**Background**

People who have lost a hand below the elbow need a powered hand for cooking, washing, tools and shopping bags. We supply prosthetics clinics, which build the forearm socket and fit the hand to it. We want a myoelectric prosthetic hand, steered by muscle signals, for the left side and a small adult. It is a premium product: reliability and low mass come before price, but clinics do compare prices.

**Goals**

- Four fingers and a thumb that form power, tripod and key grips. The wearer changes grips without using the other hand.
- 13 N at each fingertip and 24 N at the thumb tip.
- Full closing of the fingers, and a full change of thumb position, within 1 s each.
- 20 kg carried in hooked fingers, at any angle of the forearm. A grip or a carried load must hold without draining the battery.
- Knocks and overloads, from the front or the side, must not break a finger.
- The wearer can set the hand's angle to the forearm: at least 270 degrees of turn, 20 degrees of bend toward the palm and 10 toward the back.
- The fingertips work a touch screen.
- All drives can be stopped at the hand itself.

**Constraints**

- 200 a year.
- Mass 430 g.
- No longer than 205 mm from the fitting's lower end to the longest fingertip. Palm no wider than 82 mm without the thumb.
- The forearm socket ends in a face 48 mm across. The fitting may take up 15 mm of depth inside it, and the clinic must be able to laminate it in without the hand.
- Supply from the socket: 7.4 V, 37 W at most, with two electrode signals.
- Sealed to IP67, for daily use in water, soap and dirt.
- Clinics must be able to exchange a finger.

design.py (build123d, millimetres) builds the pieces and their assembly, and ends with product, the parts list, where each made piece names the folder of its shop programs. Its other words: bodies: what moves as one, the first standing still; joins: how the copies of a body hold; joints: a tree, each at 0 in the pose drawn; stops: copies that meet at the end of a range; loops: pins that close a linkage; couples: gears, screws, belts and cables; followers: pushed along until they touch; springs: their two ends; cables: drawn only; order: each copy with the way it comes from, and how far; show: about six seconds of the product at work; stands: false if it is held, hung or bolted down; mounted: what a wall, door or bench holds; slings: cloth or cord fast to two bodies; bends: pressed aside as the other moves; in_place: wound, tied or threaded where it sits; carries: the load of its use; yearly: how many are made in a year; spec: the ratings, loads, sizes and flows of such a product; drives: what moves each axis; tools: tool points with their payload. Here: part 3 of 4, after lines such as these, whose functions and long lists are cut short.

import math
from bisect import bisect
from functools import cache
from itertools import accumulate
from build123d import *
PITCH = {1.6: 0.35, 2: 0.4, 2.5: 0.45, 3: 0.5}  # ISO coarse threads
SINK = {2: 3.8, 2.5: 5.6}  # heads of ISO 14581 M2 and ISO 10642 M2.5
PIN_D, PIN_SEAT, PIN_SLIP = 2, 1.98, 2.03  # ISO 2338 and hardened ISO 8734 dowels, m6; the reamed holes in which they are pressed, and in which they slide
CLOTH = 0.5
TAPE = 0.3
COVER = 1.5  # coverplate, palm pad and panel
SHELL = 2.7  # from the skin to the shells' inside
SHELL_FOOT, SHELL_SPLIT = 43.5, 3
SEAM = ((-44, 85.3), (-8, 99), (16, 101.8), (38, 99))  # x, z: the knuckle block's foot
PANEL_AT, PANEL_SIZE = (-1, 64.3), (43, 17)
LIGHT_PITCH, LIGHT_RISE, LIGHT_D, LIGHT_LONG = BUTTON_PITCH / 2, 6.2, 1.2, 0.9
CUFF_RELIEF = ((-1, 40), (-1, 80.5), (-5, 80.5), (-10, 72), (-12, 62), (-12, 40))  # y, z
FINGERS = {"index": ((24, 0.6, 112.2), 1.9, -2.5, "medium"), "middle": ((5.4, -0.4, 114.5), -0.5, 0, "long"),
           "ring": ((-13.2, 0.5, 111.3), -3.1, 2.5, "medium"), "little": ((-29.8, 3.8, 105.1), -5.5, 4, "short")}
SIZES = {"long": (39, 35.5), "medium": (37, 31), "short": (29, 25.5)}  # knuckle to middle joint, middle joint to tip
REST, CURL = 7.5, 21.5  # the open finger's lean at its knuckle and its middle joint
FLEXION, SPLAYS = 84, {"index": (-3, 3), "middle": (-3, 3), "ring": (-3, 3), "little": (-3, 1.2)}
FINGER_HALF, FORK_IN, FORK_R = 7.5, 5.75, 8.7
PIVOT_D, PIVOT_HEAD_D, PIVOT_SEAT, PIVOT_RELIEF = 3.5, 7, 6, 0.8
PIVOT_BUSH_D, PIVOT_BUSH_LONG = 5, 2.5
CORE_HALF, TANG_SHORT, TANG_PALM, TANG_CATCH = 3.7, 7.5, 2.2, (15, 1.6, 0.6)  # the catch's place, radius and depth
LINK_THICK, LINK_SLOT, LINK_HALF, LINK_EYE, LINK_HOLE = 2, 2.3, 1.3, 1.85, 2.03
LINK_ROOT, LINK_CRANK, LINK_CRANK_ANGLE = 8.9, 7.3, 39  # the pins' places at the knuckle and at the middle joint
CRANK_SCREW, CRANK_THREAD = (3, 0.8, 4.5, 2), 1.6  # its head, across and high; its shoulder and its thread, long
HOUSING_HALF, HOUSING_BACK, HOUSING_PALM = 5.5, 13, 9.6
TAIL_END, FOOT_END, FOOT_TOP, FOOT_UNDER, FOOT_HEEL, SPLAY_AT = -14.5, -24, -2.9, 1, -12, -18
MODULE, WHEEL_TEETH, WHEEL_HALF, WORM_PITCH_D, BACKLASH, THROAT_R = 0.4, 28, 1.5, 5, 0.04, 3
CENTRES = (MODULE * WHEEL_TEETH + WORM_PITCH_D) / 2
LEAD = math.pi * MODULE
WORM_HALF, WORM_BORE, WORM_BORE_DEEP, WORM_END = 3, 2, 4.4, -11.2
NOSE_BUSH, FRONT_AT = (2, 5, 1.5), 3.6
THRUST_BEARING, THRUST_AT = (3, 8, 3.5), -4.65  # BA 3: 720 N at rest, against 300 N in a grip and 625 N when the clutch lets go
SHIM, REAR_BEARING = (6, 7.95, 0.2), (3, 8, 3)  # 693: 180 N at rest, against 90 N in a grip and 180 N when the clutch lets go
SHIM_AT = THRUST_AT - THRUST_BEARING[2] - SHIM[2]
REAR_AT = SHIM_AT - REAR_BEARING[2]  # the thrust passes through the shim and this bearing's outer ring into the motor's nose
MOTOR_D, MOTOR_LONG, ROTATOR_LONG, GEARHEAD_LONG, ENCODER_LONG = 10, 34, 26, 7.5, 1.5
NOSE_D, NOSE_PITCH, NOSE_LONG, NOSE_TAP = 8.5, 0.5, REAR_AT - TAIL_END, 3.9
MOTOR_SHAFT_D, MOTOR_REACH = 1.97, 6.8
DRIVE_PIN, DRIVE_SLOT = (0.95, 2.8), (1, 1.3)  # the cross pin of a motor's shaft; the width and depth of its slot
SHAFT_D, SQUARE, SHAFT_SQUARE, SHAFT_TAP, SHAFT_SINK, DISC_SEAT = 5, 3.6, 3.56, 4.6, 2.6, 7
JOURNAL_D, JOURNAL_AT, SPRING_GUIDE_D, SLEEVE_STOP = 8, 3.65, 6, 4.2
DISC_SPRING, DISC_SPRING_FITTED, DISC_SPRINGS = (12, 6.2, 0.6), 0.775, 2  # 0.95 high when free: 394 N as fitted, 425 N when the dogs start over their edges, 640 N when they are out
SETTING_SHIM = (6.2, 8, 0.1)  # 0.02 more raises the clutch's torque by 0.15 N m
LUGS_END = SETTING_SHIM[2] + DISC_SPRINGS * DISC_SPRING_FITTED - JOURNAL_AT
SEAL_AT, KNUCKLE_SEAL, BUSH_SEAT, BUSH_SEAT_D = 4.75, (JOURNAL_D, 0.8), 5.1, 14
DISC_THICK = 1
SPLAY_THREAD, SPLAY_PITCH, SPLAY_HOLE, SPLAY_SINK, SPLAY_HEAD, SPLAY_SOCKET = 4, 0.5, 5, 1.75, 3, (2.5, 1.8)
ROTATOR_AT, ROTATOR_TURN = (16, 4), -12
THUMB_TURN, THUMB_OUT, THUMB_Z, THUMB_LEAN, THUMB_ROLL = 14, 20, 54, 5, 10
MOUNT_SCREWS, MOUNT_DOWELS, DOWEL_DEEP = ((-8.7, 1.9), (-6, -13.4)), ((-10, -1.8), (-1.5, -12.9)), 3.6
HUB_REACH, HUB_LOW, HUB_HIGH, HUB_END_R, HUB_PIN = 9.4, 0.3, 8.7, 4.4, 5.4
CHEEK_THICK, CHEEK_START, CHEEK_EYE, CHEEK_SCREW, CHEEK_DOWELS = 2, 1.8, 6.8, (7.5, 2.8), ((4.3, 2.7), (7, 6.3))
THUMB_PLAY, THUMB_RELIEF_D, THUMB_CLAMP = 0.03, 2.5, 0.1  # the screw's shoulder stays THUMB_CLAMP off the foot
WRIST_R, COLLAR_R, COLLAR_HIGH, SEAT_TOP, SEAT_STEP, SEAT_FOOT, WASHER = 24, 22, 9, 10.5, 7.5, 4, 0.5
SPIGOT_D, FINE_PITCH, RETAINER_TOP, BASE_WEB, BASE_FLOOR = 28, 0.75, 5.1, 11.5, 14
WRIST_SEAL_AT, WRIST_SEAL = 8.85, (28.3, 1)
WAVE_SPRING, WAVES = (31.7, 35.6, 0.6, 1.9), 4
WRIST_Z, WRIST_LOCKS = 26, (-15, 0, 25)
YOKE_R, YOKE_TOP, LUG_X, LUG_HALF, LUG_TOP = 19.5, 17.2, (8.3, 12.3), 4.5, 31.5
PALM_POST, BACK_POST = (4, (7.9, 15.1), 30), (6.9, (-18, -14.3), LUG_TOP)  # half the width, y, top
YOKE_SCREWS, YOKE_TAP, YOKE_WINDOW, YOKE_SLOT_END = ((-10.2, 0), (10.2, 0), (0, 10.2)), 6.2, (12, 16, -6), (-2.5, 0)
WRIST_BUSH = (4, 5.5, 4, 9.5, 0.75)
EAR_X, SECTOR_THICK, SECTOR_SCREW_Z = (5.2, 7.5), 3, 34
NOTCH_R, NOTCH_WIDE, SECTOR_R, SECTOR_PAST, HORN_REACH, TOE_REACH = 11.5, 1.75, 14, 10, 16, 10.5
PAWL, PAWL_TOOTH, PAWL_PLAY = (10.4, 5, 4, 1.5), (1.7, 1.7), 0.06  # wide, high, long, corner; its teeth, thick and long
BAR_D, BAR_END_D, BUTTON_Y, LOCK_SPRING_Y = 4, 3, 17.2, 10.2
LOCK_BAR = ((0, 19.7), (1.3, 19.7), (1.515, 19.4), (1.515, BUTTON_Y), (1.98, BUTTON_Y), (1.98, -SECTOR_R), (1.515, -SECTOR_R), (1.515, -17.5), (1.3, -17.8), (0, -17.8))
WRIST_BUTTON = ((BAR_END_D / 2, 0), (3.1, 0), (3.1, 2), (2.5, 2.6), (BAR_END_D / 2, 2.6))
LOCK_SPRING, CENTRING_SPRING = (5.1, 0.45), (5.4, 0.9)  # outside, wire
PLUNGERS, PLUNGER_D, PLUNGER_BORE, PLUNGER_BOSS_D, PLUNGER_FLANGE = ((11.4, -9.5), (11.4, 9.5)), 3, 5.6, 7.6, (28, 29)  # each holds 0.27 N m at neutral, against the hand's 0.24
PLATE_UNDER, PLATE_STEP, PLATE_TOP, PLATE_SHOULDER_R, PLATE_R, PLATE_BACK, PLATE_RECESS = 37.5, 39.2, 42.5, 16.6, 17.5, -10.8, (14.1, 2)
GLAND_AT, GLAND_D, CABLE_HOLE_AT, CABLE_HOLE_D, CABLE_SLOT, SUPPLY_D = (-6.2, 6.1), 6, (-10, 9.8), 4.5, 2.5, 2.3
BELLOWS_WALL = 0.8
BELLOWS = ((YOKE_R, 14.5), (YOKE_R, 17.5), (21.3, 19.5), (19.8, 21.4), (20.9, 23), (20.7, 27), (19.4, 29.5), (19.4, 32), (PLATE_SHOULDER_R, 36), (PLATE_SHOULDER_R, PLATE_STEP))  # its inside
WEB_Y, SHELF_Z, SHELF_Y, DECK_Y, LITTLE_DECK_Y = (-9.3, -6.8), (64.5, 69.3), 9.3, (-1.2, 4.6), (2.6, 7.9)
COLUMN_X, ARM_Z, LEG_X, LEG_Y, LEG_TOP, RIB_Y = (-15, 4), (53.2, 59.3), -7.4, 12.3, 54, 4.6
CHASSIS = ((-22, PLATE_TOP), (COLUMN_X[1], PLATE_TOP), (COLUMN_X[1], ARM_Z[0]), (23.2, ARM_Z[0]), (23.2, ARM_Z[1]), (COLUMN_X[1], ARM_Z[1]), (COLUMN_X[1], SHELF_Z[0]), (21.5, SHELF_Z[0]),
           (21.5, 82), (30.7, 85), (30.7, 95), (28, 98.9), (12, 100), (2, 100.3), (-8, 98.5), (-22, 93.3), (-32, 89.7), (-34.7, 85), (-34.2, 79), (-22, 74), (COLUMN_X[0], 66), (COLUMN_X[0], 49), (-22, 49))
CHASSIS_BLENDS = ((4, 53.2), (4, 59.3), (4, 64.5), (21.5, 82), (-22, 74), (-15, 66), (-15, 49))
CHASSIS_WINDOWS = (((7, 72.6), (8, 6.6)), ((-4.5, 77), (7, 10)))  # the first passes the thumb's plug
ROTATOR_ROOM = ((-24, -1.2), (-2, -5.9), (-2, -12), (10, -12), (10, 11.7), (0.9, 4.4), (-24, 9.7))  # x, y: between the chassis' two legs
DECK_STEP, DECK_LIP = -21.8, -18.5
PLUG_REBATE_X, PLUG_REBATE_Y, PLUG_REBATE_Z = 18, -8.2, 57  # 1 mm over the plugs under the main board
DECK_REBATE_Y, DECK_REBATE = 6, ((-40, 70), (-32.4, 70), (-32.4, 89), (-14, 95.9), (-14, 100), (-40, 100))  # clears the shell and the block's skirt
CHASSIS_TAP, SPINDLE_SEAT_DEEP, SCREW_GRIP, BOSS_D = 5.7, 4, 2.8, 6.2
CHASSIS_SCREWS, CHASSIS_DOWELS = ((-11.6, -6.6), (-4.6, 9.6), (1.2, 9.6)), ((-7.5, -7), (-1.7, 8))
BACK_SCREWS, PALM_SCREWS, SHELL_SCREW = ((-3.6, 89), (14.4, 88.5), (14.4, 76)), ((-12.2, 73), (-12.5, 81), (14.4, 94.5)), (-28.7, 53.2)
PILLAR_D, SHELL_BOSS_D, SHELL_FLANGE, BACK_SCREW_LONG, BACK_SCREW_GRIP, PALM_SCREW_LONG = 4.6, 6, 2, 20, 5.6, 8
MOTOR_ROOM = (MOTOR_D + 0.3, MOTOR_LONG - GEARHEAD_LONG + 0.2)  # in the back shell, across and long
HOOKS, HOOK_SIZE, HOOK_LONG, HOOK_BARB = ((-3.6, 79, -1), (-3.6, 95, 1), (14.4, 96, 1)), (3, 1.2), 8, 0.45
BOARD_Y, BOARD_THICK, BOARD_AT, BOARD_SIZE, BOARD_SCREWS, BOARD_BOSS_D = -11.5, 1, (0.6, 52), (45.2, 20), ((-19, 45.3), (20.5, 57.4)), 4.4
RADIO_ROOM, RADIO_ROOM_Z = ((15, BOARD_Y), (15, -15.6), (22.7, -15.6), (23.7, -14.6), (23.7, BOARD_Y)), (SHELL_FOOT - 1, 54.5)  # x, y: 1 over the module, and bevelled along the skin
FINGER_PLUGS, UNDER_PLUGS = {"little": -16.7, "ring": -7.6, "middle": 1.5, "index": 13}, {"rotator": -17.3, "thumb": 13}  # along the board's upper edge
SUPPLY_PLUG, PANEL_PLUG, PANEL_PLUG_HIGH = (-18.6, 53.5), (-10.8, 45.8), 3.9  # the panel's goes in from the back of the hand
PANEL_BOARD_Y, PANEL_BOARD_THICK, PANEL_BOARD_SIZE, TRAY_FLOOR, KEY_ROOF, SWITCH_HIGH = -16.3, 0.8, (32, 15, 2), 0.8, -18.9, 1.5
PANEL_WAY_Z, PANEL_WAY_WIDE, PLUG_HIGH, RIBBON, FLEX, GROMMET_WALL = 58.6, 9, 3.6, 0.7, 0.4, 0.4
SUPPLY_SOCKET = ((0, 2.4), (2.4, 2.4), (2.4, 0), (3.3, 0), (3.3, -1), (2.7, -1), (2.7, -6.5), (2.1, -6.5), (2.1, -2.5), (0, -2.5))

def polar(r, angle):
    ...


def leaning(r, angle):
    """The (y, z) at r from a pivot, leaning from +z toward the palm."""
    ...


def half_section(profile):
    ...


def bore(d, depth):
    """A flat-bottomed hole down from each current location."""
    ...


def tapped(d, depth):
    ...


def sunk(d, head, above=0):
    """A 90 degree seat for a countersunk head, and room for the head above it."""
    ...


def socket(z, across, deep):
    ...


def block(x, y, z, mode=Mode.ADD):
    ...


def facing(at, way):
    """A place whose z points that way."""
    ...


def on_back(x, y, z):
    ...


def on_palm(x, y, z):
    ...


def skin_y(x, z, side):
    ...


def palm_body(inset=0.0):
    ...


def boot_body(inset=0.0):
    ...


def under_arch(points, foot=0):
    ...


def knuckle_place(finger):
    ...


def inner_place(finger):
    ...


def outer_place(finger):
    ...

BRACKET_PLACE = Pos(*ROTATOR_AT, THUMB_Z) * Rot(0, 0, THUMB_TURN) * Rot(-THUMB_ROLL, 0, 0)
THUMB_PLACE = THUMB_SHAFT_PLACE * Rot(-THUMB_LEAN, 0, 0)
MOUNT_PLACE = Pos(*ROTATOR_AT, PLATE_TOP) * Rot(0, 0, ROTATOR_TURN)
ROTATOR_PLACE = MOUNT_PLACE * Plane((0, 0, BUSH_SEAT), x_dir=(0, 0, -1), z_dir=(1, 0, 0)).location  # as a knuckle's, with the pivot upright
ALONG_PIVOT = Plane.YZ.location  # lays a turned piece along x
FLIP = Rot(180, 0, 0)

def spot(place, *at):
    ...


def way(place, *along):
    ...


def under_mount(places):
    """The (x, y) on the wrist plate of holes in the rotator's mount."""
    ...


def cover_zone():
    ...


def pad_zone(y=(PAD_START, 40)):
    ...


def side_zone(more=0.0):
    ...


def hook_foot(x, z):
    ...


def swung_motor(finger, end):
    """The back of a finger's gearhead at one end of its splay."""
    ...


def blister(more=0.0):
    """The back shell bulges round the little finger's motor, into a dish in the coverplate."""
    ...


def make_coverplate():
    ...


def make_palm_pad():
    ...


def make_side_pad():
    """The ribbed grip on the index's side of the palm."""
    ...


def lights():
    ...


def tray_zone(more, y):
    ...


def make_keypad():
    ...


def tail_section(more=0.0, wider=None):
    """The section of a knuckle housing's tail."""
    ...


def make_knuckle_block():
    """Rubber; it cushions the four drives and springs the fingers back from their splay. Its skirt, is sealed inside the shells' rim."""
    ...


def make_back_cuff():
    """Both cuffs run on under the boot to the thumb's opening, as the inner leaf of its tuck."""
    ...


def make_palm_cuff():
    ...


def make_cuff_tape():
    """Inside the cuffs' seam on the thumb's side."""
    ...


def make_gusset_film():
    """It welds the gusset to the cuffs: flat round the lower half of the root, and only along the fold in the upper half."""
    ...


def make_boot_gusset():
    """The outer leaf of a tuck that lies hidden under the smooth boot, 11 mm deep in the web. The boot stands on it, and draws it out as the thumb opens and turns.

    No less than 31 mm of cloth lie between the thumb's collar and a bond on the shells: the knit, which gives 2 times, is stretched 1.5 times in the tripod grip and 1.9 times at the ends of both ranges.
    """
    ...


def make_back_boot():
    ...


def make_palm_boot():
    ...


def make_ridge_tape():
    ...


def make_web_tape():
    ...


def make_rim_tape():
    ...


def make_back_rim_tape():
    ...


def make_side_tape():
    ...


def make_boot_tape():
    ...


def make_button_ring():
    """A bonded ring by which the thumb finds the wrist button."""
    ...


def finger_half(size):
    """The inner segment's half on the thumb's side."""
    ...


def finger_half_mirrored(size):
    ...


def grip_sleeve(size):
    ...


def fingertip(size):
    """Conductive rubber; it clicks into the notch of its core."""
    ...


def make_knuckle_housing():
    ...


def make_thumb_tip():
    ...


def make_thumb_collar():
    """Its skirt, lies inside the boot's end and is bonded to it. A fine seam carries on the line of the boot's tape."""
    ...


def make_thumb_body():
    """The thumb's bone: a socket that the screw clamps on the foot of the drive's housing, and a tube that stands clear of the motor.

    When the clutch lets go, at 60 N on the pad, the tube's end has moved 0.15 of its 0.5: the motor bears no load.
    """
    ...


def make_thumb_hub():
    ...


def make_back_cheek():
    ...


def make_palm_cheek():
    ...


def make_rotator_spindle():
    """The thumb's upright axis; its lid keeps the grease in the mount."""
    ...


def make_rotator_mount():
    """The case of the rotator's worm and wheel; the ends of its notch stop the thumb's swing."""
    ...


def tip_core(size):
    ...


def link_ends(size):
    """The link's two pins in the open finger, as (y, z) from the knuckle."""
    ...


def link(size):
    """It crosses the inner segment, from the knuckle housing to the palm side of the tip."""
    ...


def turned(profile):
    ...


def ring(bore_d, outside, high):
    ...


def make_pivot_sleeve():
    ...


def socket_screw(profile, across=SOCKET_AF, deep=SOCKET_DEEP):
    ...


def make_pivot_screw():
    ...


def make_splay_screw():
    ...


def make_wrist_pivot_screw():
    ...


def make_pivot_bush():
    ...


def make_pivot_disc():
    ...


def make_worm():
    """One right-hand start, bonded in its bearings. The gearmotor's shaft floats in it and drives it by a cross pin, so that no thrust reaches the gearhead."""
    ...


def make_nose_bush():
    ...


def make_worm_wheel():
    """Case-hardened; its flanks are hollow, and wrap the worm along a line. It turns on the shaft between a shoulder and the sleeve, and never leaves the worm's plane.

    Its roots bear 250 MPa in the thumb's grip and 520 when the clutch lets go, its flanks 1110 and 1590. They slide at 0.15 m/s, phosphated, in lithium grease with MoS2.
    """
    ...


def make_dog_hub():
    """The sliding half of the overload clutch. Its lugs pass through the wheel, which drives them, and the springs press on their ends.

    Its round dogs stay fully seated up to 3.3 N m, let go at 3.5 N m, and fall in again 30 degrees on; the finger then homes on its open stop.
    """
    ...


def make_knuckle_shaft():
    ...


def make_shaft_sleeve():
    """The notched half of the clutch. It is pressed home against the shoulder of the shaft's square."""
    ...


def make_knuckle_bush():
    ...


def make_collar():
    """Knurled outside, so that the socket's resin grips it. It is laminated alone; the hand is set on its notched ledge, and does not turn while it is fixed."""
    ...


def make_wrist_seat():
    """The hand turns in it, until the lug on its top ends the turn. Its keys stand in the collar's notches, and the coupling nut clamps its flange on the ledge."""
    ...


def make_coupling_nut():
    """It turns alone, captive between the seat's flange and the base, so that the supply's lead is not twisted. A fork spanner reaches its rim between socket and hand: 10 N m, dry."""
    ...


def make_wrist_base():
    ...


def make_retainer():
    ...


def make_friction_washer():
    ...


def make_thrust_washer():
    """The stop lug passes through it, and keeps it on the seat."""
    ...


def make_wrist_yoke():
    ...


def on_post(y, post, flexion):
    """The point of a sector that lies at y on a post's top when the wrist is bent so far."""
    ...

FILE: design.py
def make_lock_sector():
    """Three notches hold the wrist; its horn and its toe land on the yoke's posts and end the travel. Its flat top bears on the wrist plate."""
    back, palm, top = min(WRIST_LOCKS), max(WRIST_LOCKS), PLATE_UNDER - WRIST_Z
    root = 180 + back - math.degrees(math.asin((BACK_POST[2] - WRIST_Z) / SECTOR_R))
    toe = [on_post(y, PALM_POST, palm) for y in (PALM_POST[1][0] - 1.5, TOE_REACH)]
    with BuildPart() as sector:
        with BuildSketch():
            with BuildLine():
                rim = CenterArc((0, 0), SECTOR_R, root, 180 + palm + SECTOR_PAST - root)
                eye = CenterArc((0, 0), LUG_HALF, -70, 70)
                Line(rim @ 1, eye @ 0)
                Polyline(eye @ 1, *toe, (toe[1][0], top), (-SECTOR_R + 1, top), on_post(-HORN_REACH, BACK_POST, back), rim @ 0)
            make_face()
            fillet(vertices().sort_by_distance(toe[0])[0], 1.6)
            with Locations(*(Rot(0, 0, 180 + angle) * Pos(NOTCH_R, 0) for angle in WRIST_LOCKS)):
                RectangleRounded(6, NOTCH_WIDE, 0.8, align=(Align.MIN, Align.CENTER), mode=Mode.SUBTRACT)
            Circle(1.5, mode=Mode.SUBTRACT)
            with Locations((0, SECTOR_SCREW_Z - WRIST_Z)):
                Circle(1, mode=Mode.SUBTRACT)
        extrude(amount=SECTOR_THICK)
    return sector.part


def make_lock_bar():
    return turned(LOCK_BAR)


def make_lock_pawl():
    """It slides in the back post, which keeps it from turning and takes the wrist's load: 20 kg put 660 N on each tooth."""
    with BuildPart() as pawl:
        with BuildSketch():
            RectangleRounded(*PAWL[:2], PAWL[3])
            Circle(BAR_END_D / 2, mode=Mode.SUBTRACT)
        extrude(amount=-PAWL[2])
        for side in (-1, 1):
            block(sorted((side * (EAR_X[0] - SECTOR_THICK), side * PAWL[0] / 2)), (-PAWL_TOOTH[0] / 2, PAWL_TOOTH[0] / 2), (0, PAWL_TOOTH[1]))
    return pawl.part


def plunger_profile():
    low, high = PLUNGER_FLANGE
    r, flange = PLUNGER_D / 2 - 0.02, PLUNGER_BORE / 2 - 0.04
    return (r, PLATE_UNDER - r), (r, high), (flange, high), (flange, low), (1.7, low), (1.7, low - 1.7), (1.4, low - 2), (0, low - 2)


def make_centring_plunger():
    """Its flange holds the spring's preload at neutral, so that only the plunger on the loaded side presses."""
    profile = plunger_profile()
    with BuildPart() as plunger:
        with BuildSketch(Plane.XZ):
            with BuildLine():
                TangentArc((0, PLATE_UNDER), profile[0], tangent=(1, 0))
                Polyline(*profile, (0, PLATE_UNDER))
            make_face()
        revolve(axis=Axis.Z)
    return plunger.part


def make_wrist_button():
    return turned(WRIST_BUTTON)


def coil(size, fitted):
    return ring(size[0] - 2 * size[1], size[0], fitted)


def make_lock_spring():
    return coil(LOCK_SPRING, BUTTON_Y - LOCK_SPRING_Y)


def make_centring_spring():
    return coil(CENTRING_SPRING, PLUNGER_FLANGE[0] - BASE_FLOOR)


def make_wrist_plate():
    with BuildPart() as plate:
        with BuildSketch(Plane.XY.offset(PLATE_STEP)):
            Circle(PLATE_R)
            with Locations((0, PLATE_BACK)):
                Rectangle(50, 10, align=(Align.CENTER, Align.MAX), mode=Mode.SUBTRACT)
        extrude(amount=PLATE_TOP - PLATE_STEP)
        with BuildSketch(Plane.XY.offset(PLATE_UNDER)):
            Circle(PLATE_SHOULDER_R)
        extrude(amount=PLATE_STEP - PLATE_UNDER)
        for side in (-1, 1):
            block(sorted(side * x for x in EAR_X), (-LUG_HALF, LUG_HALF), (WRIST_Z - LUG_HALF, PLATE_UNDER))
        with Locations(facing((10, 0, WRIST_Z), (1, 0, 0))):
            bore(3, 20)
        with Locations(*(facing((side * EAR_X[1], 0, SECTOR_SCREW_Z), (side, 0, 0)) for side in (-1, 1))):
            bore(2.2, EAR_X[1])
            sunk(2.2, SINK[2])
        with Locations((*ROTATOR_AT, PLATE_TOP)):  # room for the spindle's disc
            bore(*PLATE_RECESS)
        with BuildSketch(Plane.XY.offset(PLATE_UNDER)):  # the supply's lead is laid in from the rim
            with Locations(CABLE_HOLE_AT):
                Circle(CABLE_HOLE_D / 2)
            SlotArc(Edge.make_line(CABLE_HOLE_AT, Vector(CABLE_HOLE_AT) * 1.5), CABLE_SLOT)
        extrude(amount=PLATE_TOP - PLATE_UNDER, mode=Mode.SUBTRACT)
        with Locations(*((x, y, PLATE_TOP) for x, y in under_mount(MOUNT_DOWELS) + CHASSIS_DOWELS)):
            bore(PIN_SEAT, DOWEL_DEEP)
        for d, screws in ((2, under_mount(MOUNT_SCREWS)), (2.5, CHASSIS_SCREWS)):
            with Locations(*(facing((x, y, PLATE_UNDER), (0, 0, -1)) for x, y in screws)):
                bore(d + 0.2, PLATE_TOP - PLATE_UNDER)
                sunk(d + 0.2, SINK[d])
    return plate.part


def make_bellows():
    """Silicone; it keeps the grease in the wrist, and the cuff out of its lock."""
    return turned([*BELLOWS, *((r + BELLOWS_WALL, z) for r, z in BELLOWS[::-1])])


# ---- Chassis, shells and boards

def pocket(x, z, y, radius=2.6):
    """A milled pocket between two depths."""
    with BuildSketch(Plane.XZ.offset(-y[0])) as outline:
        with Locations(((x[0] + x[1]) / 2, (z[0] + z[1]) / 2)):
            RectangleRounded(x[1] - x[0], z[1] - z[0], radius)
    extrude(outline.sketch, amount=y[0] - y[1], mode=Mode.SUBTRACT)


def channel_outline(finger):
    """The seat of a knuckle housing's foot; its narrow end stops the splay."""
    right, left = ((FOOT_END - SPLAY_AT) * math.sin(math.radians(angle)) for angle in SPLAYS[finger])
    with BuildSketch() as outline:
        with Locations(((left + right) / 2, FOOT_END - 1.9)):
            RectangleRounded(2 * HOUSING_HALF + right - left, 12, 1.6, align=(Align.CENTER, Align.MIN))
        with Locations((0, SPLAY_AT - 1)):
            RectangleRounded(2 * HOUSING_HALF + 1.2, 16, 1.6, align=(Align.CENTER, Align.MIN))
    return outline.sketch


def make_chassis():
    """Two legs astride the rotator's motor, an arm for the board, a shelf for the spindle's upper bush, and a deck for the four fingers."""
    far = 45
    with BuildPart() as chassis:
        with BuildSketch(Plane.XZ.offset(-BOARD_Y)):
            Polygon(*CHASSIS, align=None)
            fillet([v for v in vertices() if (round(v.X, 1), round(v.Y, 1)) in CHASSIS_BLENDS], 2.55)
        extrude(amount=BOARD_Y - LEG_Y)
        block((-far, far), (-20, WEB_Y[0]), (0, 120), Mode.SUBTRACT)
        with Locations(*(on_back(x, BOARD_Y, z) for x, z in BOARD_SCREWS)):
            Cylinder(BOARD_BOSS_D / 2, WEB_Y[0] - BOARD_Y, align=(Align.CENTER, Align.CENTER, Align.MAX))
        # from the back: room for the motors and their ribbons
        block((-far, far), (-20, DECK_Y[0]), (ARM_Z[1], 120), Mode.SUBTRACT)
        block((-far, DECK_STEP), (-20, LITTLE_DECK_Y[0]), (SHELF_Z[1], 120), Mode.SUBTRACT)
        pocket((-far, PLUG_REBATE_X), (PLUG_REBATE_Z, SHELF_Z[0]), (-20, PLUG_REBATE_Y))
        # from the palm: room for the shell, the thumb and the supply's lead
        block((-far, far), (SHELF_Y, 20), (LEG_TOP, 120), Mode.SUBTRACT)
        block((-far, far), (LITTLE_DECK_Y[1], 20), (SHELF_Z[1], 120), Mode.SUBTRACT)
        with BuildSketch(Plane.XZ.offset(-DECK_REBATE_Y)):
            Polygon(*DECK_REBATE, align=None)
        extrude(amount=-10, mode=Mode.SUBTRACT)
        pocket((DECK_LIP, far), (SHELF_Z[1], 120), (DECK_Y[1], 20))
        pocket((-far, LEG_X), (30, SHELF_Z[1] + 3), (RIB_Y, 20))
        block((-far, COLUMN_X[0]), (WEB_Y[1], 20), (0, ARM_Z[1]), Mode.SUBTRACT)
        block((COLUMN_X[1], far), (WEB_Y[1], 20), (0, SHELF_Z[0] - 2.55), Mode.SUBTRACT)
        for (x, z), (wide, high) in CHASSIS_WINDOWS:
            pocket((x - wide / 2, x + wide / 2), (z - high / 2, z + high / 2), (-20, 20))
        with BuildSketch(Plane.XY.offset(PLATE_TOP)):
            Polygon(*ROTATOR_ROOM, align=None)
        extrude(amount=ARM_Z[0] - PLATE_TOP, mode=Mode.SUBTRACT)
        with Locations(*(on_back(x, BOARD_Y, z) for x, z in BOARD_SCREWS), *(on_back(x, DECK_Y[0], z) for x, z in BACK_SCREWS + PALM_SCREWS)):
            bore(2, 6)
        with Locations(*(facing((x, y, PLATE_TOP), (0, 0, -1)) for x, y in CHASSIS_SCREWS)):
            tapped(2.5, CHASSIS_TAP)
        with Locations(*(facing((x, y, PLATE_TOP), (0, 0, -1)) for x, y in CHASSIS_DOWELS)):
            bore(PIN_SLIP, DOWEL_DEEP)
        with Locations(facing((*ROTATOR_AT, SHELF_Z[0]), (0, 0, -1))):
            bore(WRIST_BUSH[1], SPINDLE_SEAT_DEEP)
        for finger in FINGERS:
            place = knuckle_place(finger)
            extrude(place * Plane.XZ.offset(-FOOT_UNDER).location * channel_outline(finger), amount=5, mode=Mode.SUBTRACT)
            with Locations(place * on_palm(0, FOOT_UNDER + SPLAY_SINK + 3, SPLAY_AT)):
                bore(SPLAY_HOLE, 6)
                sunk(SPLAY_HOLE, SPLAY_HOLE + 6)
    return chassis.part


@cache
def shell():
    """The wall of both shells, rebated for the coverplate and the palm pad, and open for the thumb."""
    with BuildPart() as wall:
        add(palm_body(CLOTH))
        add(under_arch(SEAM, SHELL_FOOT), mode=Mode.INTERSECT)
        add((Pos(0.1, 0.6, -0.1) * cover_zone() + Pos(0, -0.1, -0.1) * (pad_zone() + side_zone(0.2))) - palm_body(COVER), mode=Mode.SUBTRACT)
        add(palm_body(SHELL), mode=Mode.SUBTRACT)
        add(boot_body(), mode=Mode.SUBTRACT)
        pocket((1.5, 50), (30, 80.6), (-2, 30), 12)
    return wall.part


def cuff_relief():
    """Under the rim tape the back cuff is not bonded, and stretches with the boot."""
    with BuildPart() as relief:
        with BuildSketch(Plane.YZ):
            Polygon(*CUFF_RELIEF, align=None)
        extrude(amount=40, dir=(1, 0, 0))
        add(palm_body(CLOTH + TAPE + 0.1), mode=Mode.SUBTRACT)
    return relief.part


BACK_SCREW_TOP, PALM_SCREW_TOP = DECK_Y[0] + BACK_SCREW_GRIP - BACK_SCREW_LONG, DECK_Y[1] - SCREW_GRIP + PALM_SCREW_LONG


def make_back_shell():
    with BuildPart() as inside:  # pillars, the sheaths of the coverplate's hooks, and the panel's tray
        for x, z in BACK_SCREWS:
            for y, d in ((DECK_Y[0], PILLAR_D), (-14, BOSS_D)):
                with Locations(on_back(x, y, z)):
                    Cylinder(d / 2, 26, align=(Align.CENTER, Align.CENTER, Align.MIN))
        with Locations(on_back(SHELL_SCREW[0], SHELL_SPLIT, SHELL_SCREW[1])):
            Cylinder(PILLAR_D / 2, 26, align=(Align.CENTER, Align.CENTER, Align.MIN))
        for x, z, side in HOOKS:
            block((x - 2.5, x + 2.5), (-30, hook_foot(x, z) + HOOK_LONG + 1.1), (z - 2.2, z + 2.2))
        add(tray_zone(1.3, (-30, PANEL_BOARD_Y + TRAY_FLOOR)))
        add(palm_body(2.1), mode=Mode.INTERSECT)
    with BuildPart() as back:
        add(shell())
        block((-50, 50), (SHELL_SPLIT, 30), (0, 120), Mode.SUBTRACT)
        add(cuff_relief(), mode=Mode.SUBTRACT)
        add(inside.part)
        add(blister() - palm_body(2.1))
        add(tray_zone(0.15, (-30, PANEL_BOARD_Y)), mode=Mode.SUBTRACT)
        block((PANEL_PLUG[0] - PANEL_WAY_WIDE / 2, PANEL_PLUG[0] + PANEL_WAY_WIDE / 2), (PANEL_BOARD_Y - 0.2, -10), (PANEL_WAY_Z - 4, PANEL_WAY_Z + 2), Mode.SUBTRACT)
        with BuildSketch(Plane.XY.offset(RADIO_ROOM_Z[0])):  # room for the radio module
            Polygon(*RADIO_ROOM, align=None)
        extrude(amount=RADIO_ROOM_Z[1] - RADIO_ROOM_Z[0], mode=Mode.SUBTRACT)
        extrude(knuckle_place("index") * Pos(0.55, 0, 0) * tail_section(), amount=-18, dir=way(knuckle_place("index"), 0, 0, 1), mode=Mode.SUBTRACT)  # and for the index to splay
        for finger, end in (("index", 0), ("ring", 0), ("little", 1)):  # and for the motors' ends to swing
            with Locations(swung_motor(finger, end)):
                bore(*MOTOR_ROOM)
        for x, z in BACK_SCREWS:
            with Locations(on_back(x, BACK_SCREW_TOP, z)):
                bore(2.3, 25)
                sunk(2.3, SINK[2], 8)
        with Locations(on_palm(SHELL_SCREW[0], SHELL_SPLIT, SHELL_SCREW[1])):
            bore(1.7, 9)
        for x, z, side in HOOKS:  # blind, so that no water gets in; each barb catches in a chamber at the far end
            end, give = hook_foot(x, z) + HOOK_LONG, HOOK_SIZE[1] / 2 + HOOK_BARB + 0.2
            block((x - 1.7, x + 1.7), (-30, end), sorted((z + side * (HOOK_SIZE[1] / 2 + 0.1), z - side * give)), Mode.SUBTRACT)
            block((x - 1.7, x + 1.7), (end - 1.65, end + 0.3), (z - give - 0.1, z + give + 0.1), Mode.SUBTRACT)
    return back.part


def make_palm_shell():
    with BuildPart() as inside:
        with Locations(*(on_palm(x, DECK_Y[1], z) for x, z in PALM_SCREWS)):
            Cylinder(BOSS_D / 2, 16, align=(Align.CENTER, Align.CENTER, Align.MIN))
        with Locations(on_palm(SHELL_SCREW[0], SHELL_SPLIT, SHELL_SCREW[1])):
            Cylinder(SHELL_BOSS_D / 2, 16, align=(Align.CENTER, Align.CENTER, Align.MIN))
        add(palm_body(2.1), mode=Mode.INTERSECT)
    with BuildPart() as palm:
        add(shell())
        block((-50, 50), (-30, SHELL_SPLIT), (0, 120), Mode.SUBTRACT)
        add(inside.part)
        with Locations(*(on_palm(x, PALM_SCREW_TOP, z) for x, z in PALM_SCREWS)):
            bore(2.3, 8)
            sunk(2.3, SINK[2], 8)
        with Locations(on_palm(SHELL_SCREW[0], 20, SHELL_SCREW[1])):
            bore(4.4, 20 - SHELL_SPLIT - SHELL_FLANGE)
            bore(2.5, 20 - SHELL_SPLIT)
    return palm.part


def make_main_board():
    with BuildPart() as board:
        with BuildSketch():
            RectangleRounded(*BOARD_SIZE, 1.5)
            with Locations(*((x - BOARD_AT[0], z - BOARD_AT[1]) for x, z in BOARD_SCREWS)):
                Circle(1.1, mode=Mode.SUBTRACT)
        extrude(amount=BOARD_THICK)
    return board.part


def make_panel_board():
    with BuildPart() as board:
        with BuildSketch():
            RectangleRounded(*PANEL_BOARD_SIZE)
        extrude(amount=PANEL_BOARD_THICK)
    return board.part


# ---- Bought parts

def gearmotor(long):
    """Gearhead, motor and encoder in one 10 mm can behind z = 0, with a threaded nose; the ribbon leaves the middle of its far end."""
    r, nose = MOTOR_D / 2, NOSE_D / 2
    return turned([(0, 0.5), (0, -long), (r - 0.4, -long), (r - 0.4, ENCODER_LONG - long), (r, ENCODER_LONG - long), (r, -GEARHEAD_LONG - 0.3), (r - 0.2, -GEARHEAD_LONG), (r, 0.3 - GEARHEAD_LONG),
                   (r, 0), (nose, 0), (nose, NOSE_LONG - 0.3), (nose - 0.3, NOSE_LONG), (3.3, NOSE_LONG), (3.3, NOSE_LONG - 0.3), (1.03, NOSE_LONG - 0.3), (1.03, 0.5)])


def make_motor_shaft():
    """Its cross pin lies in the middle of the worm's slot."""
    r = MOTOR_SHAFT_D / 2
    with BuildPart() as shaft:
        revolve(half_section([(0, 0.6), (r, 0.6), (r, MOTOR_REACH - 0.2), (r - 0.2, MOTOR_REACH), (0, MOTOR_REACH)]), Axis.Z)
        with Locations((0, 0, WORM_END - TAIL_END + DRIVE_SLOT[1] / 2)):
            Cylinder(DRIVE_PIN[0] / 2, DRIVE_PIN[1], rotation=(0, 90, 0))
    return shaft.part


def inner_ring(size):
    r, out, wide = size[0] / 2, size[0] / 2 + 0.16 * (size[1] - size[0]), size[2]
    return turned([(r, 0.15), (r + 0.15, 0), (out, 0), (out, wide), (r + 0.15, wide), (r, wide - 0.15)])


def outer_ring(size):
    inside, lip, out, wide = size[0] / 2 + 0.16 * (size[1] - size[0]) + 0.02, size[1] / 2 - 0.45, size[1] / 2, size[2]
    return turned([(inside, 0.2), (lip, 0.2), (lip, 0), (out, 0), (out, wide), (lip, wide), (lip, wide - 0.2), (inside, wide - 0.2)])


def make_thrust_shaft_washer():
    r, out = THRUST_BEARING[0] / 2, THRUST_BEARING[1] / 2 - 0.1
    return turned([(r, -0.15), (r + 0.15, 0), (out, 0), (out, -1), (r + 0.15, -1), (r, -0.85)])


def make_thrust_housing_washer():
    """With the balls and their cage."""
    r, out, high = THRUST_BEARING[0] / 2 + 0.1, THRUST_BEARING[1] / 2 - 0.01, THRUST_BEARING[2]
    return turned([(r, -1.02), (out - 0.2, -1.02), (out - 0.2, 1 - high), (out, 1 - high), (out, -high), (r, -high)])


def make_disc_spring():
    outside, inside, thick = DISC_SPRING
    return turned([(outside / 2, 0), (outside / 2, thick), (inside / 2, DISC_SPRING_FITTED), (inside / 2, DISC_SPRING_FITTED - thick)])


def make_wave_spring():
    inside, outside, thick, high = WAVE_SPRING
    wave = lambda d: Edge.make_spline([(*polar(d / 2, a), (high - thick) / 2 * (1 + math.cos(math.radians(WAVES * a)))) for a in range(0, 360, 9)], periodic=True)
    with BuildPart() as washer:
        extrude(Face.make_surface_from_curves(wave(inside), wave(outside)), amount=thick, dir=(0, 0, 1))
    return washer.part


def make_wrist_bush():
    d, outside, long, flange, thick = WRIST_BUSH
    return turned([(d / 2, thick), (flange / 2, thick), (flange / 2, 0), (outside / 2, 0), (outside / 2, thick - long + 0.5), (outside / 2 - 0.2, thick - long), (d / 2, thick - long)])


def make_potting():
    return ring(2 * SUPPLY_SOCKET[1][0] + 0.04, GLAND_D - 0.04, BASE_FLOOR - BASE_WEB)


def grommet(hole, long):
    return ring(hole - 2 * GROMMET_WALL, hole - 0.04, long)


def make_supply_socket():
    return turned(SUPPLY_SOCKET)


def o_ring(inside, cord):
    with BuildPart() as seal:
        Torus((inside + cord) / 2, cord / 2)
    return seal.part


def dowel(long):
    r = PIN_D / 2
    return turned([(0, 0), (r - 0.2, 0), (r, 0.2), (r, long - 0.2), (r - 0.2, long), (0, long)])


def make_crank_screw():
    head, high, shoulder, long = CRANK_SCREW
    r, core = PIN_D / 2 - 0.005, CRANK_THREAD / 2
    return socket_screw([(0, high), (head / 2 - 0.15, high), (head / 2, high - 0.15), (head / 2, 0), (r, 0), (r, -shoulder), (core, -shoulder), (core, 0.2 - shoulder - long),
                         (core - 0.2, -shoulder - long), (0, -shoulder - long)], 1.3, 0.7)


def sunk_screw(d, long):
    head = SINK[d] / 2
    with BuildPart() as screw:
        revolve(half_section([(0, 0), (head, 0), (d / 2, d / 2 - head), (d / 2, 0.2 - long), (d / 2 - 0.2, -long), (0, -long)]), Axis.Z)
        socket(0, 1.5, 0.7)
    return screw.part


def headed_screw(d, long, head, high, top):
    with BuildPart() as screw:
        revolve(half_section([(0, high), (top / 2, high), (head / 2, high * top / head / 1.2), (head / 2, 0), (d / 2, 0), (d / 2, 0.25 - long), (d / 2 - 0.25, -long), (0, -long)]), Axis.Z)
        socket(high, 1.5, 0.9)
    return screw.part


# ---- Each size of finger is a piece of its own

def make_long_right_half():
    return finger_half("long")


def make_medium_right_half():
    return finger_half("medium")


def make_short_right_half():
    return finger_half("short")


def make_long_left_half():
    return finger_half_mirrored("long")


def make_medium_left_half():
    return finger_half_mirrored("medium")


def make_short_left_half():
    return finger_half_mirrored("short")


def make_long_sleeve():
    return grip_sleeve("long")


def make_medium_sleeve():
    return grip_sleeve("medium")


def make_short_sleeve():
    return grip_sleeve("short")


def make_long_link():
    return link("long")


def make_medium_link():
    return link("medium")


def make_short_link():
    return link("short")


def make_long_core():
    return tip_core("long")


def make_medium_core():
    return tip_core("medium")


def make_short_core():
    return tip_core("short")


def make_long_tip():
    return fingertip("long")


def make_medium_tip():
    return fingertip("medium")


def make_short_tip():
    return fingertip("short")


# ---- Where the copies go. Drives 1 to 6 are index, middle, ring, little, thumb and rotator

DIGITS = (*FINGERS, "thumb", "rotator")
HOUSINGS = (*map(knuckle_place, FINGERS), THUMB_PLACE)
CASES, LEANS = (*HOUSINGS, ROTATOR_PLACE), (REST, REST, REST, REST, -THUMB_LEAN, THUMB_TURN - ROTATOR_TURN)
SHAFTS = tuple(place * Rot(-lean, 0, 0) for place, lean in zip(CASES, LEANS))
CLUTCHES = tuple(place * ALONG_PIVOT for place in SHAFTS)
WORM_AXES = tuple(place * Pos(0, -CENTRES, 0) for place in CASES)
WORMS = tuple(place * Rot(0, 0, 90 - WHEEL_TEETH * lean) for place, lean in zip(WORM_AXES, LEANS))
MOTORS, MOTOR_SHAFTS = (tuple(place * Pos(0, 0, TAIL_END) for place in places) for places in (WORM_AXES, WORMS))
FRONT_SEATS, THRUST_SEATS, SHIM_SEATS, REAR_SEATS = (tuple(place * Pos(0, 0, z) for place in WORM_AXES) for z in (FRONT_AT, THRUST_AT, SHIM_AT, REAR_AT))
SPRING_STACK = (Pos(0, 0, LUGS_END - DISC_SPRING_FITTED), Pos(0, 0, LUGS_END - DISC_SPRING_FITTED) * FLIP)  # rim on rim
SPINDLE_PLACE = Pos(*ROTATOR_AT, 0) * Rot(0, 0, THUMB_TURN)
WRIST_PLACE = Pos(0, 0, WRIST_Z)
SIDES = (1, -1)


def sideways(place, x, z=0):
    """Two places that look away from each other along a pivot."""
    return [place * facing((side * x, 0, z), (side, 0, 0)) for side in SIDES]


def disc_places(rise=0):
    knuckles = [at for place, seat in zip(SHAFTS, (*[DISC_SEAT] * 4, FORK_IN + CHEEK_THICK)) for at in sideways(place, seat + rise)]
    return [*knuckles, sideways(SHAFTS[5], FORK_IN + rise)[0]]


def middle_joint(finger):
    return sideways(inner_place(finger), PIVOT_SEAT, SIZES[FINGERS[finger][3]][0])


def crank_place(finger):
    return outer_place(finger) * Pos(0, *leaning(LINK_CRANK, LINK_CRANK_ANGLE - CURL))


def link_place(finger):
    (y0, z0), (y1, z1) = link_ends(FINGERS[finger][3])
    return knuckle_place(finger) * Pos(-LINK_THICK / 2, y0, z0) * ALONG_PIVOT * Rot(0, 0, -math.degrees(math.atan2(y1 - y0, z1 - z0)))


def of_size(size, place):
    return [place(finger) for finger in FINGERS if FINGERS[finger][3] == size]


def pin_place(place, long):
    return place * ALONG_PIVOT * Pos(0, 0, -long / 2)


def copies(piece, places):
    return [place * piece for place in places]


if __name__ == "__main__":
    assembly = Compound(children=[
        make_collar(),  # Collar-1
        make_wrist_seat(),  # Wrist seat-1
        make_coupling_nut(),  # Coupling nut-1
        make_wrist_base(),  # Wrist base-1

        make_retainer(),  # Retainer-1
        Pos(0, 0, SEAT_STEP - WASHER) * make_friction_washer(),  # Friction washer-1
        Pos(0, 0, SEAT_TOP) * make_thrust_washer(),  # Thrust washer-1
        Pos(0, 0, RETAINER_TOP) * make_wave_spring(),  # Wave spring-1
        Pos(0, 0, WRIST_SEAL_AT) * o_ring(*WRIST_SEAL),  # Wrist seal-1
        Pos(*GLAND_AT, BASE_WEB) * make_potting(),  # Potting-1
        Pos(*GLAND_AT, BASE_WEB) * make_supply_socket(),  # Supply socket-1
        make_wrist_yoke(),  # Wrist yoke-1
        *copies(headed_screw(2, 8, 3.8, 2, 3.5), [Pos(x, y, BASE_WEB) * FLIP for x, y in YOKE_SCREWS]),  # Yoke screw
        *copies(make_wrist_bush(), [*(place * FLIP for place in sideways(WRIST_PLACE, LUG_X[0])), Pos(*ROTATOR_AT, SHELF_Z[0]) * FLIP]),  # Wrist bush
        *copies(make_wrist_pivot_screw(), sideways(WRIST_PLACE, EAR_X[1])),  # Wrist pivot screw
        *copies(make_lock_sector(), [WRIST_PLACE * Pos(x, 0, 0) * ALONG_PIVOT for x in (EAR_X[0] - SECTOR_THICK, -EAR_X[0])]),  # Lock sector
        *copies(sunk_screw(2, 5), sideways(Pos(), EAR_X[1], SECTOR_SCREW_Z)),  # Sector screw
        WRIST_PLACE * Rot(-90, 0, 0) * make_lock_bar(),  # Lock bar-1
        WRIST_PLACE * Pos(0, -SECTOR_R, 0) * Rot(-90, 0, 0) * make_lock_pawl(),  # Lock pawl-1
        on_palm(0, LOCK_SPRING_Y, WRIST_Z) * make_lock_spring(),  # Lock spring-1
        on_palm(0, BUTTON_Y, WRIST_Z) * make_wrist_button(),  # Wrist button-1
        *copies(make_centring_plunger(), [Pos(x, y, 0) for x, y in PLUNGERS]),  # Centring plunger
        *copies(make_centring_spring(), [Pos(x, y, BASE_FLOOR) for x, y in PLUNGERS]),  # Centring spring
        make_bellows(),  # Bellows-1
        make_wrist_plate(),  # Wrist plate-1
        Pos(*CABLE_HOLE_AT, PLATE_UNDER) * grommet(CABLE_HOLE_D, PLATE_TOP - PLATE_UNDER),  # Plate grommet-1
        *copies(dowel(6), [Pos(x, y, PLATE_TOP - 3) for x, y in under_mount(MOUNT_DOWELS) + CHASSIS_DOWELS]),  # Plate dowel
        make_chassis(),  # Chassis-1
        *copies(sunk_screw(2.5, 10), [Pos(x, y, PLATE_UNDER) * FLIP for x, y in CHASSIS_SCREWS]),  # Chassis screw
        MOUNT_PLACE * make_rotator_mount(),  # Rotator mount-1
        *copies(sunk_screw(2, 8), [Pos(x, y, PLATE_UNDER) * FLIP for x, y in under_mount(MOUNT_SCREWS)]),  # Mount screw
        MOTORS[5] * gearmotor(ROTATOR_LONG),  # Rotator motor-1
        MOTOR_SHAFTS[5] * make_motor_shaft(),  # Rotator motor shaft-1
        SPINDLE_PLACE * make_rotator_spindle(),  # Rotator spindle-1
        BRACKET_PLACE * make_thumb_hub(),  # Thumb hub-1
        pin_place(SPINDLE_PLACE * Pos(0, 0, THUMB_Z + HUB_PIN), 8) * dowel(8),  # Hub pin-1
        *copies(dowel(16), [BRACKET_PLACE * on_palm(x, -8, z) for x, z in CHEEK_DOWELS]),  # Cheek dowel
        BRACKET_PLACE * Pos(0, -FORK_IN, 0) * Rot(90, 0, 0) * make_back_cheek(),  # Back cheek-1
        BRACKET_PLACE * Pos(0, FORK_IN, 0) * Rot(-90, 0, 0) * make_palm_cheek(),  # Palm cheek-1
        *copies(sunk_screw(2, 5), [BRACKET_PLACE * facing((CHEEK_SCREW[0], side * (FORK_IN + CHEEK_THICK), CHEEK_SCREW[1]), (0, side, 0)) for side in SIDES]),  # Cheek screw
        pin_place(THUMB_PLACE * Pos(0, 0, LINK_ROOT), 14) * dowel(14),  # Thumb stop pin-1
        THUMB_PLACE * make_thumb_body(),  # Thumb body-1
        make_thumb_collar(),  # Thumb collar-1
        make_thumb_tip(),  # Thumb tip-1
        *copies(make_knuckle_housing(), HOUSINGS),  # Knuckle housing
        *copies(gearmotor(MOTOR_LONG), MOTORS[:5]),  # Knuckle motor
        *copies(make_motor_shaft(), MOTOR_SHAFTS[:5]),  # Knuckle motor shaft
        *copies(make_worm(), WORMS),  # Worm
        *copies(make_nose_bush(), FRONT_SEATS),  # Nose bush
        *copies(make_thrust_shaft_washer(), THRUST_SEATS),  # Thrust bearing inner ring
        *copies(make_thrust_housing_washer(), THRUST_SEATS),  # Thrust bearing outer ring
        *copies(ring(*SHIM), SHIM_SEATS),  # Shim
        *copies(inner_ring(REAR_BEARING), REAR_SEATS),  # Bearing inner ring
        *copies(outer_ring(REAR_BEARING), REAR_SEATS),  # Bearing outer ring
        *copies(make_worm_wheel(), CLUTCHES),  # Worm wheel
        *copies(make_dog_hub(), CLUTCHES),  # Dog hub
        *copies(make_knuckle_shaft(), CLUTCHES[:5]),  # Knuckle shaft
        *copies(make_disc_spring(), [place * spring for place in CLUTCHES for spring in SPRING_STACK]),  # Disc spring
        *copies(ring(*SETTING_SHIM), [place * Pos(0, 0, -JOURNAL_AT) for place in CLUTCHES]),  # Setting shim
        *copies(make_shaft_sleeve(), CLUTCHES),  # Shaft sleeve
        *copies(make_knuckle_bush(), [*(at for place in HOUSINGS for at in sideways(place, 0)), sideways(ROTATOR_PLACE, 0)[0]]),  # Knuckle bush
        *copies(o_ring(*KNUCKLE_SEAL), [at for place in HOUSINGS for at in sideways(place, SEAL_AT + 0.5)]),  # Knuckle seal
        *copies(make_pivot_disc(), disc_places()),  # Pivot disc
        *copies(sunk_screw(2, 5), disc_places(DISC_THICK)),  # Disc screw
        *copies(make_splay_screw(), [place * on_palm(0, FOOT_UNDER + lift, SPLAY_AT) for place, lift in zip(HOUSINGS, (0, 0, 0, 0, THUMB_CLAMP))]),  # Splay screw
        *copies(dowel(8), [pin_place(place * Pos(0, 0, LINK_ROOT), 8) for place in HOUSINGS[:4]]),  # Root pin
        *copies(make_crank_screw(), [sideways(crank_place(finger), CORE_HALF - CRANK_SCREW[1])[1] for finger in FINGERS]),  # Crank pin
        *copies(make_pivot_sleeve(), [middle_joint(finger)[0] for finger in FINGERS]),  # Pivot sleeve
        *copies(make_pivot_screw(), [middle_joint(finger)[1] for finger in FINGERS]),  # Pivot screw
        *copies(make_pivot_bush(), [at for finger in FINGERS for at in sideways(outer_place(finger), CORE_HALF - PIVOT_BUSH_LONG)]),  # Pivot bush
        *copies(make_long_right_half(), of_size("long", inner_place)),  # Long right half
        *copies(make_medium_right_half(), of_size("medium", inner_place)),  # Medium right half
        *copies(make_short_right_half(), of_size("short", inner_place)),  # Short right half
        *copies(make_long_left_half(), of_size("long", inner_place)),  # Long left half
        *copies(make_medium_left_half(), of_size("medium", inner_place)),  # Medium left half
        *copies(make_short_left_half(), of_size("short", inner_place)),  # Short left half
        *copies(make_long_sleeve(), of_size("long", inner_place)),  # Long sleeve
        *copies(make_medium_sleeve(), of_size("medium", inner_place)),  # Medium sleeve
        *copies(make_short_sleeve(), of_size("short", inner_place)),  # Short sleeve
        *copies(make_long_link(), of_size("long", link_place)),  # Long link
        *copies(make_medium_link(), of_size("medium", link_place)),  # Medium link
        *copies(make_short_link(), of_size("short", link_place)),  # Short link
        *copies(make_long_core(), of_size("long", outer_place)),  # Long core
        *copies(make_medium_core(), of_size("medium", outer_place)),  # Medium core
        *copies(make_short_core(), of_size("short", outer_place)),  # Short core
        *copies(make_long_tip(), of_size("long", outer_place)),  # Long tip
        *copies(make_medium_tip(), of_size("medium", outer_place)),  # Medium tip
        *copies(make_short_tip(), of_size("short", outer_place)),  # Short tip
        make_knuckle_block(),  # Knuckle block-1
        Pos(BOARD_AT[0], BOARD_Y, BOARD_AT[1]) * Rot(90, 0, 0) * make_main_board(),  # Main board-1
        *copies(headed_screw(2, 5, 4, 1.6, 2.4), [on_back(x, BOARD_Y - BOARD_THICK, z) for x, z in BOARD_SCREWS]),  # Board screw
        Pos(PANEL_AT[0], PANEL_BOARD_Y, PANEL_AT[1]) * Rot(90, 0, 0) * make_panel_board(),  # Panel board-1
        make_back_shell(),  # Back shell-1
        *copies(sunk_screw(2, BACK_SCREW_LONG), [on_back(x, BACK_SCREW_TOP, z) for x, z in BACK_SCREWS]),  # Back screw
        make_palm_shell(),  # Palm shell-1
        *copies(sunk_screw(2, PALM_SCREW_LONG), [on_palm(x, PALM_SCREW_TOP, z) for x, z in PALM_SCREWS]),  # Palm screw
        on_palm(SHELL_SCREW[0], SHELL_SPLIT + SHELL_FLANGE, SHELL_SCREW[1]) * headed_screw(2.2, 9.5, 4, 1.6, 2.4),  # Shell screw-1
        make_keypad(),  # Keypad-1
        *copies(turned([(0, 0), (LIGHT_D / 2 - 0.02, 0), (LIGHT_D / 2 - 0.02, LIGHT_LONG), (0, LIGHT_LONG)]), [on_back(x, skin_y(x, z, -1) + LIGHT_LONG + 0.1, z) for x, z in lights()]),  # Light pipe
        make_coverplate(),  # Coverplate-1
        make_palm_pad(),  # Palm pad-1
        make_side_pad(),  # Side pad-1
        make_back_cuff(),  # Back cuff-1
        make_palm_cuff(),  # Palm cuff-1
        make_back_boot(),  # Back boot-1
        make_palm_boot(),  # Palm boot-1
        make_rim_tape(),  # Rim tape-1
        make_back_rim_tape(),  # Back rim tape-1
        make_side_tape(),  # Side tape-1
        make_boot_tape(),  # Boot tape-1
        make_boot_gusset(),  # Boot gusset-1
        make_gusset_film(),  # Gusset film-1
        make_ridge_tape(),  # Ridge tape-1
        make_web_tape(),  # Web tape-1
        make_cuff_tape(),  # Cuff tape-1
        make_button_ring(),  # Button ring-1
    ])


# ---- The product

X, Y, Z = (1, 0, 0), (0, 1, 0), (0, 0, 1)
WORLD = Pos()
ALLOY, TOUGH_ALLOY, STAINLESS, CASE_STEEL, ACETAL = "aluminium 6061-T6", "aluminium 7075-T6", "stainless steel 303", "case-hardening steel 16MnCr5", "acetal (POM)"
TOUGH_STEEL, HARD_STAINLESS, SPRING_STEEL, BRONZE = "alloy steel 42CrMo4", "stainless steel 420", "stainless spring steel 301", "phosphor bronze"  # the first as quenched and tempered bar, 900 MPa
BLACK, CHARCOAL, RUBBER_GREY, CLOTH_BLACK, TAPE_GREY = "#262626 paint", "#3c3c3c paint", "#383838 rubber", "#262424 fabric", "#4a4a4a fabric"


def made(name, material, finish, folder=None, **more):
    return {name: {"folder": folder or name.lower().replace(" ", "_"), "material": material, "finish": finish, **more}}


def bought(name, article, **more):
    return {name: {"bought": article, **more}}


def thread(male, d, start, end, pitch=None):
    return {"male": male, "d": d, "pitch": pitch or PITCH[d], "from": list(start), "to": list(end)}


def torx_screw(name, long, extra=""):
    return bought(name, f"countersunk screw ISO 14581 M2x{long} A2{extra}", material="stainless steel 304", finish="steel", grams=round(0.02 * long + 0.04, 2),
                  threads=[thread(True, 2, (0, 0, -0.9), (0, 0, -long))])


def hard_pin(name, long):
    return bought(name, f"hardened dowel pin 2 m6 x {long}, steel, ISO 8734", material="hardened steel, 60 HRC", finish="ground steel", grams=round(0.025 * long, 2))


def stainless_pin(name, long):
    return bought(name, f"hardened dowel pin 2 m6 x {long}, stainless steel C1, ISO 8734", material=HARD_STAINLESS, finish="ground steel", grams=round(0.025 * long, 2))


def motor(name, rating, ratio, grams):
    article = f"DC gear motor 10 mm, 7.4 V {rating}, 20000 rpm, steel planetary {ratio}:1, with two-channel encoder"
    return (bought(name, article, material="stainless steel 304", finish="steel", grams=grams, threads=[thread(True, NOSE_D, (0, 0, 0), (0, 0, NOSE_LONG), NOSE_PITCH)])
            | bought(f"{name} shaft", article, material=HARD_STAINLESS, finish="steel", grams=0.2))


def bearing(name, article, grams):
    return {f"{name} {side} ring": {"bought": article, "material": "bearing steel 100Cr6", "finish": "steel", "grams": grams * share} for side, share in (("inner", 0.4), ("outer", 0.6))}


def sized(finger, piece):
    """The name of a finger's copy of a piece that comes in three sizes."""
    size = FINGERS[finger][3]
    return f"{size.title()} {piece}-{[f for f in FINGERS if FINGERS[f][3] == size].index(finger) + 1}"


def several(name, count, k=1):
    """The names of the k-th set of so many copies."""
    return [f"{name}-{(k - 1) * count + i + 1}" for i in range(count)]


def motor_of(k):
    return (f"Knuckle motor-{k}", f"Knuckle motor shaft-{k}") if k < 6 else ("Rotator motor-1", "Rotator motor shaft-1")


def case_of(k):
    return f"Knuckle housing-{k}" if k < 6 else "Rotator mount-1"


def shaft_of(k):
    return f"Knuckle shaft-{k}" if k < 6 else "Rotator spindle-1"


def ends(name, k):
    """A knuckle has one at each end of its shaft, the rotator at the lower end only."""
    return several(name, 2, k)[:2 if k < 6 else 1]


def housing_copies(k):
    return [case_of(k), motor_of(k)[0], f"Nose bush-{k}", f"Thrust bearing outer ring-{k}", f"Shim-{k}", f"Bearing outer ring-{k}", *ends("Knuckle bush", k),
            *([*several("Knuckle seal", 2, k), f"Splay screw-{k}"] if k < 6 else [])]


def worm_copies(k):
    return [f"Worm-{k}", motor_of(k)[1], f"Thrust bearing inner ring-{k}", f"Bearing inner ring-{k}"]


def shaft_copies(k):
    return [shaft_of(k), f"Worm wheel-{k}", f"Dog hub-{k}", f"Shaft sleeve-{k}", *several("Disc spring", DISC_SPRINGS, k), f"Setting shim-{k}", *ends("Pivot disc", k), *ends("Disc screw", k)]


def hinge(name, on, moves, place, axis, **more):
    return {"name": name, "type": "hinge", "on": on, "moves": moves, "at": spot(place, 0, 0, 0), "axis": way(place, *axis), **more}


def back_of(axis):
    return tuple(-v for v in axis)


def put(names, place, along, travel, **more):
    return {"put": [names] if isinstance(names, str) else names, "from": way(place, *along), "travel": travel, **more}


def first(name):
    return {"put": [name]}


def from_both_sides(names, place, travel):
    return [put(name, place, (side, 0, 0), travel) for name, side in zip(names, SIDES)]


def rings(name, k):
    return [f"{name} inner ring-{k}", f"{name} outer ring-{k}"]


def drive_steps(k):
    """One worm drive: the clutch is set on a torque rig by its shim and goes into its case first, and the worm is then screwed in along the wheel."""
    case, clutch = CASES[k - 1], CLUTCHES[k - 1]
    return [
        {"group": f"worm {k}", "steps": [first(f"Worm-{k}"), put(rings("Thrust bearing", k), case, back_of(Z), 9), put(f"Shim-{k}", case, back_of(Z), 6), put(rings("Bearing", k), case, back_of(Z), 6)]},
        {"group": f"clutch {k}", "steps": [first(shaft_of(k)), *(put(name, clutch, Z, 12) for name in (
            f"Setting shim-{k}", *several("Disc spring", DISC_SPRINGS, k)[::-1], f"Worm wheel-{k}", f"Dog hub-{k}", f"Shaft sleeve-{k}"))]},
        first(case_of(k)), put(f"Nose bush-{k}", case, back_of(Z), 34), put(f"@clutch {k}", clutch, Z if k < 6 else back_of(Z), 16), *from_both_sides(ends("Knuckle bush", k), case, 6),
        put(f"@worm {k}", case, back_of(Z), 32, lead=LEAD, at=spot(WORM_AXES[k - 1], 0, 0, 0)), put(list(motor_of(k)), case, back_of(Z), 20),
        *(from_both_sides(several("Knuckle seal", 2, k), case, 5) if k < 6 else [])]


def disc_steps(k):
    return [*from_both_sides(ends("Pivot disc", k), SHAFTS[k - 1], 4), *from_both_sides(ends("Disc screw", k), SHAFTS[k - 1], 8)]


def finger_group(k, finger):
    housing, inner, outer = HOUSINGS[k - 1], SHAFTS[k - 1], outer_place(finger)
    return {"group": finger, "steps": [
        *drive_steps(k), put(sized(finger, "link"), housing, Z, 10), put(f"Root pin-{k}", housing, X, 12),
        *from_both_sides([sized(finger, "right half"), sized(finger, "left half")], inner, 12), *disc_steps(k), put(sized(finger, "sleeve"), inner, Z, 42),
        {"group": f"core {k}", "steps": [first(sized(finger, "core")), *from_both_sides(several("Pivot bush", 2, k), outer, 5)]},
        put(f"@core {k}", outer, Z, 18), put(f"Crank pin-{k}", outer, back_of(X), 14), put(f"Pivot sleeve-{k}", inner, X, 16), put(f"Pivot screw-{k}", inner, back_of(X), 8),
        put(sized(finger, "tip"), outer, Z, 36)]}


def cable(d, finish, *through):
    return {"d": d, "finish": finish, "through": [list(point) for point in through]}


def on(name, place, at, along):
    return name, spot(place, *at), way(place, *along)


def in_palm(*points):
    return [("palm", at, along) for at, along in points]


def from_motor(name, k, long, turn):
    """A ribbon's start behind the k-th motor, and its half turn toward that side of the can."""
    return [on(name, MOTORS[k - 1], (*polar(out, turn), -long - behind), along) for out, behind, along in (
        (0, 0, back_of(Z)), (RIBBON_TURN, RIBBON_TURN, (*polar(1, turn), 0)), (2 * RIBBON_TURN, 0, Z))]


def finger_ribbon(k, finger):
    """It runs up beside the motor and down to its plug, a loop that lets the plug be drawn and the finger splay."""
    start = from_motor(f"{finger} knuckle", k, MOTOR_LONG, RIBBON_SIDES[finger])
    side, plug = Vector(start[-1][1]), Vector(FINGER_PLUGS[finger], BOARD_Y - BOARD_THICK - PLUG_OFF, BOARD_TOP)
    across = Vector(plug.X - side.X, plug.Y - side.Y)
    over = ((side.X + plug.X) / 2, (side.Y + plug.Y) / 2, RIBBON_LOOP + across.length / 2)
    return cable(RIBBON, RIBBON_COLOUR, *start, *in_palm(((side.X, side.Y, RIBBON_LOOP), Z), (over, tuple(across)), ((plug.X, plug.Y, RIBBON_LOOP), back_of(Z)), (tuple(plug), back_of(Z))))


def under_plug(name):
    return [((UNDER_PLUGS[name], BOARD_Y + PLUG_OFF, BOARD_TOP + rise), back_of(Z)) for rise in (1.5, 0)]
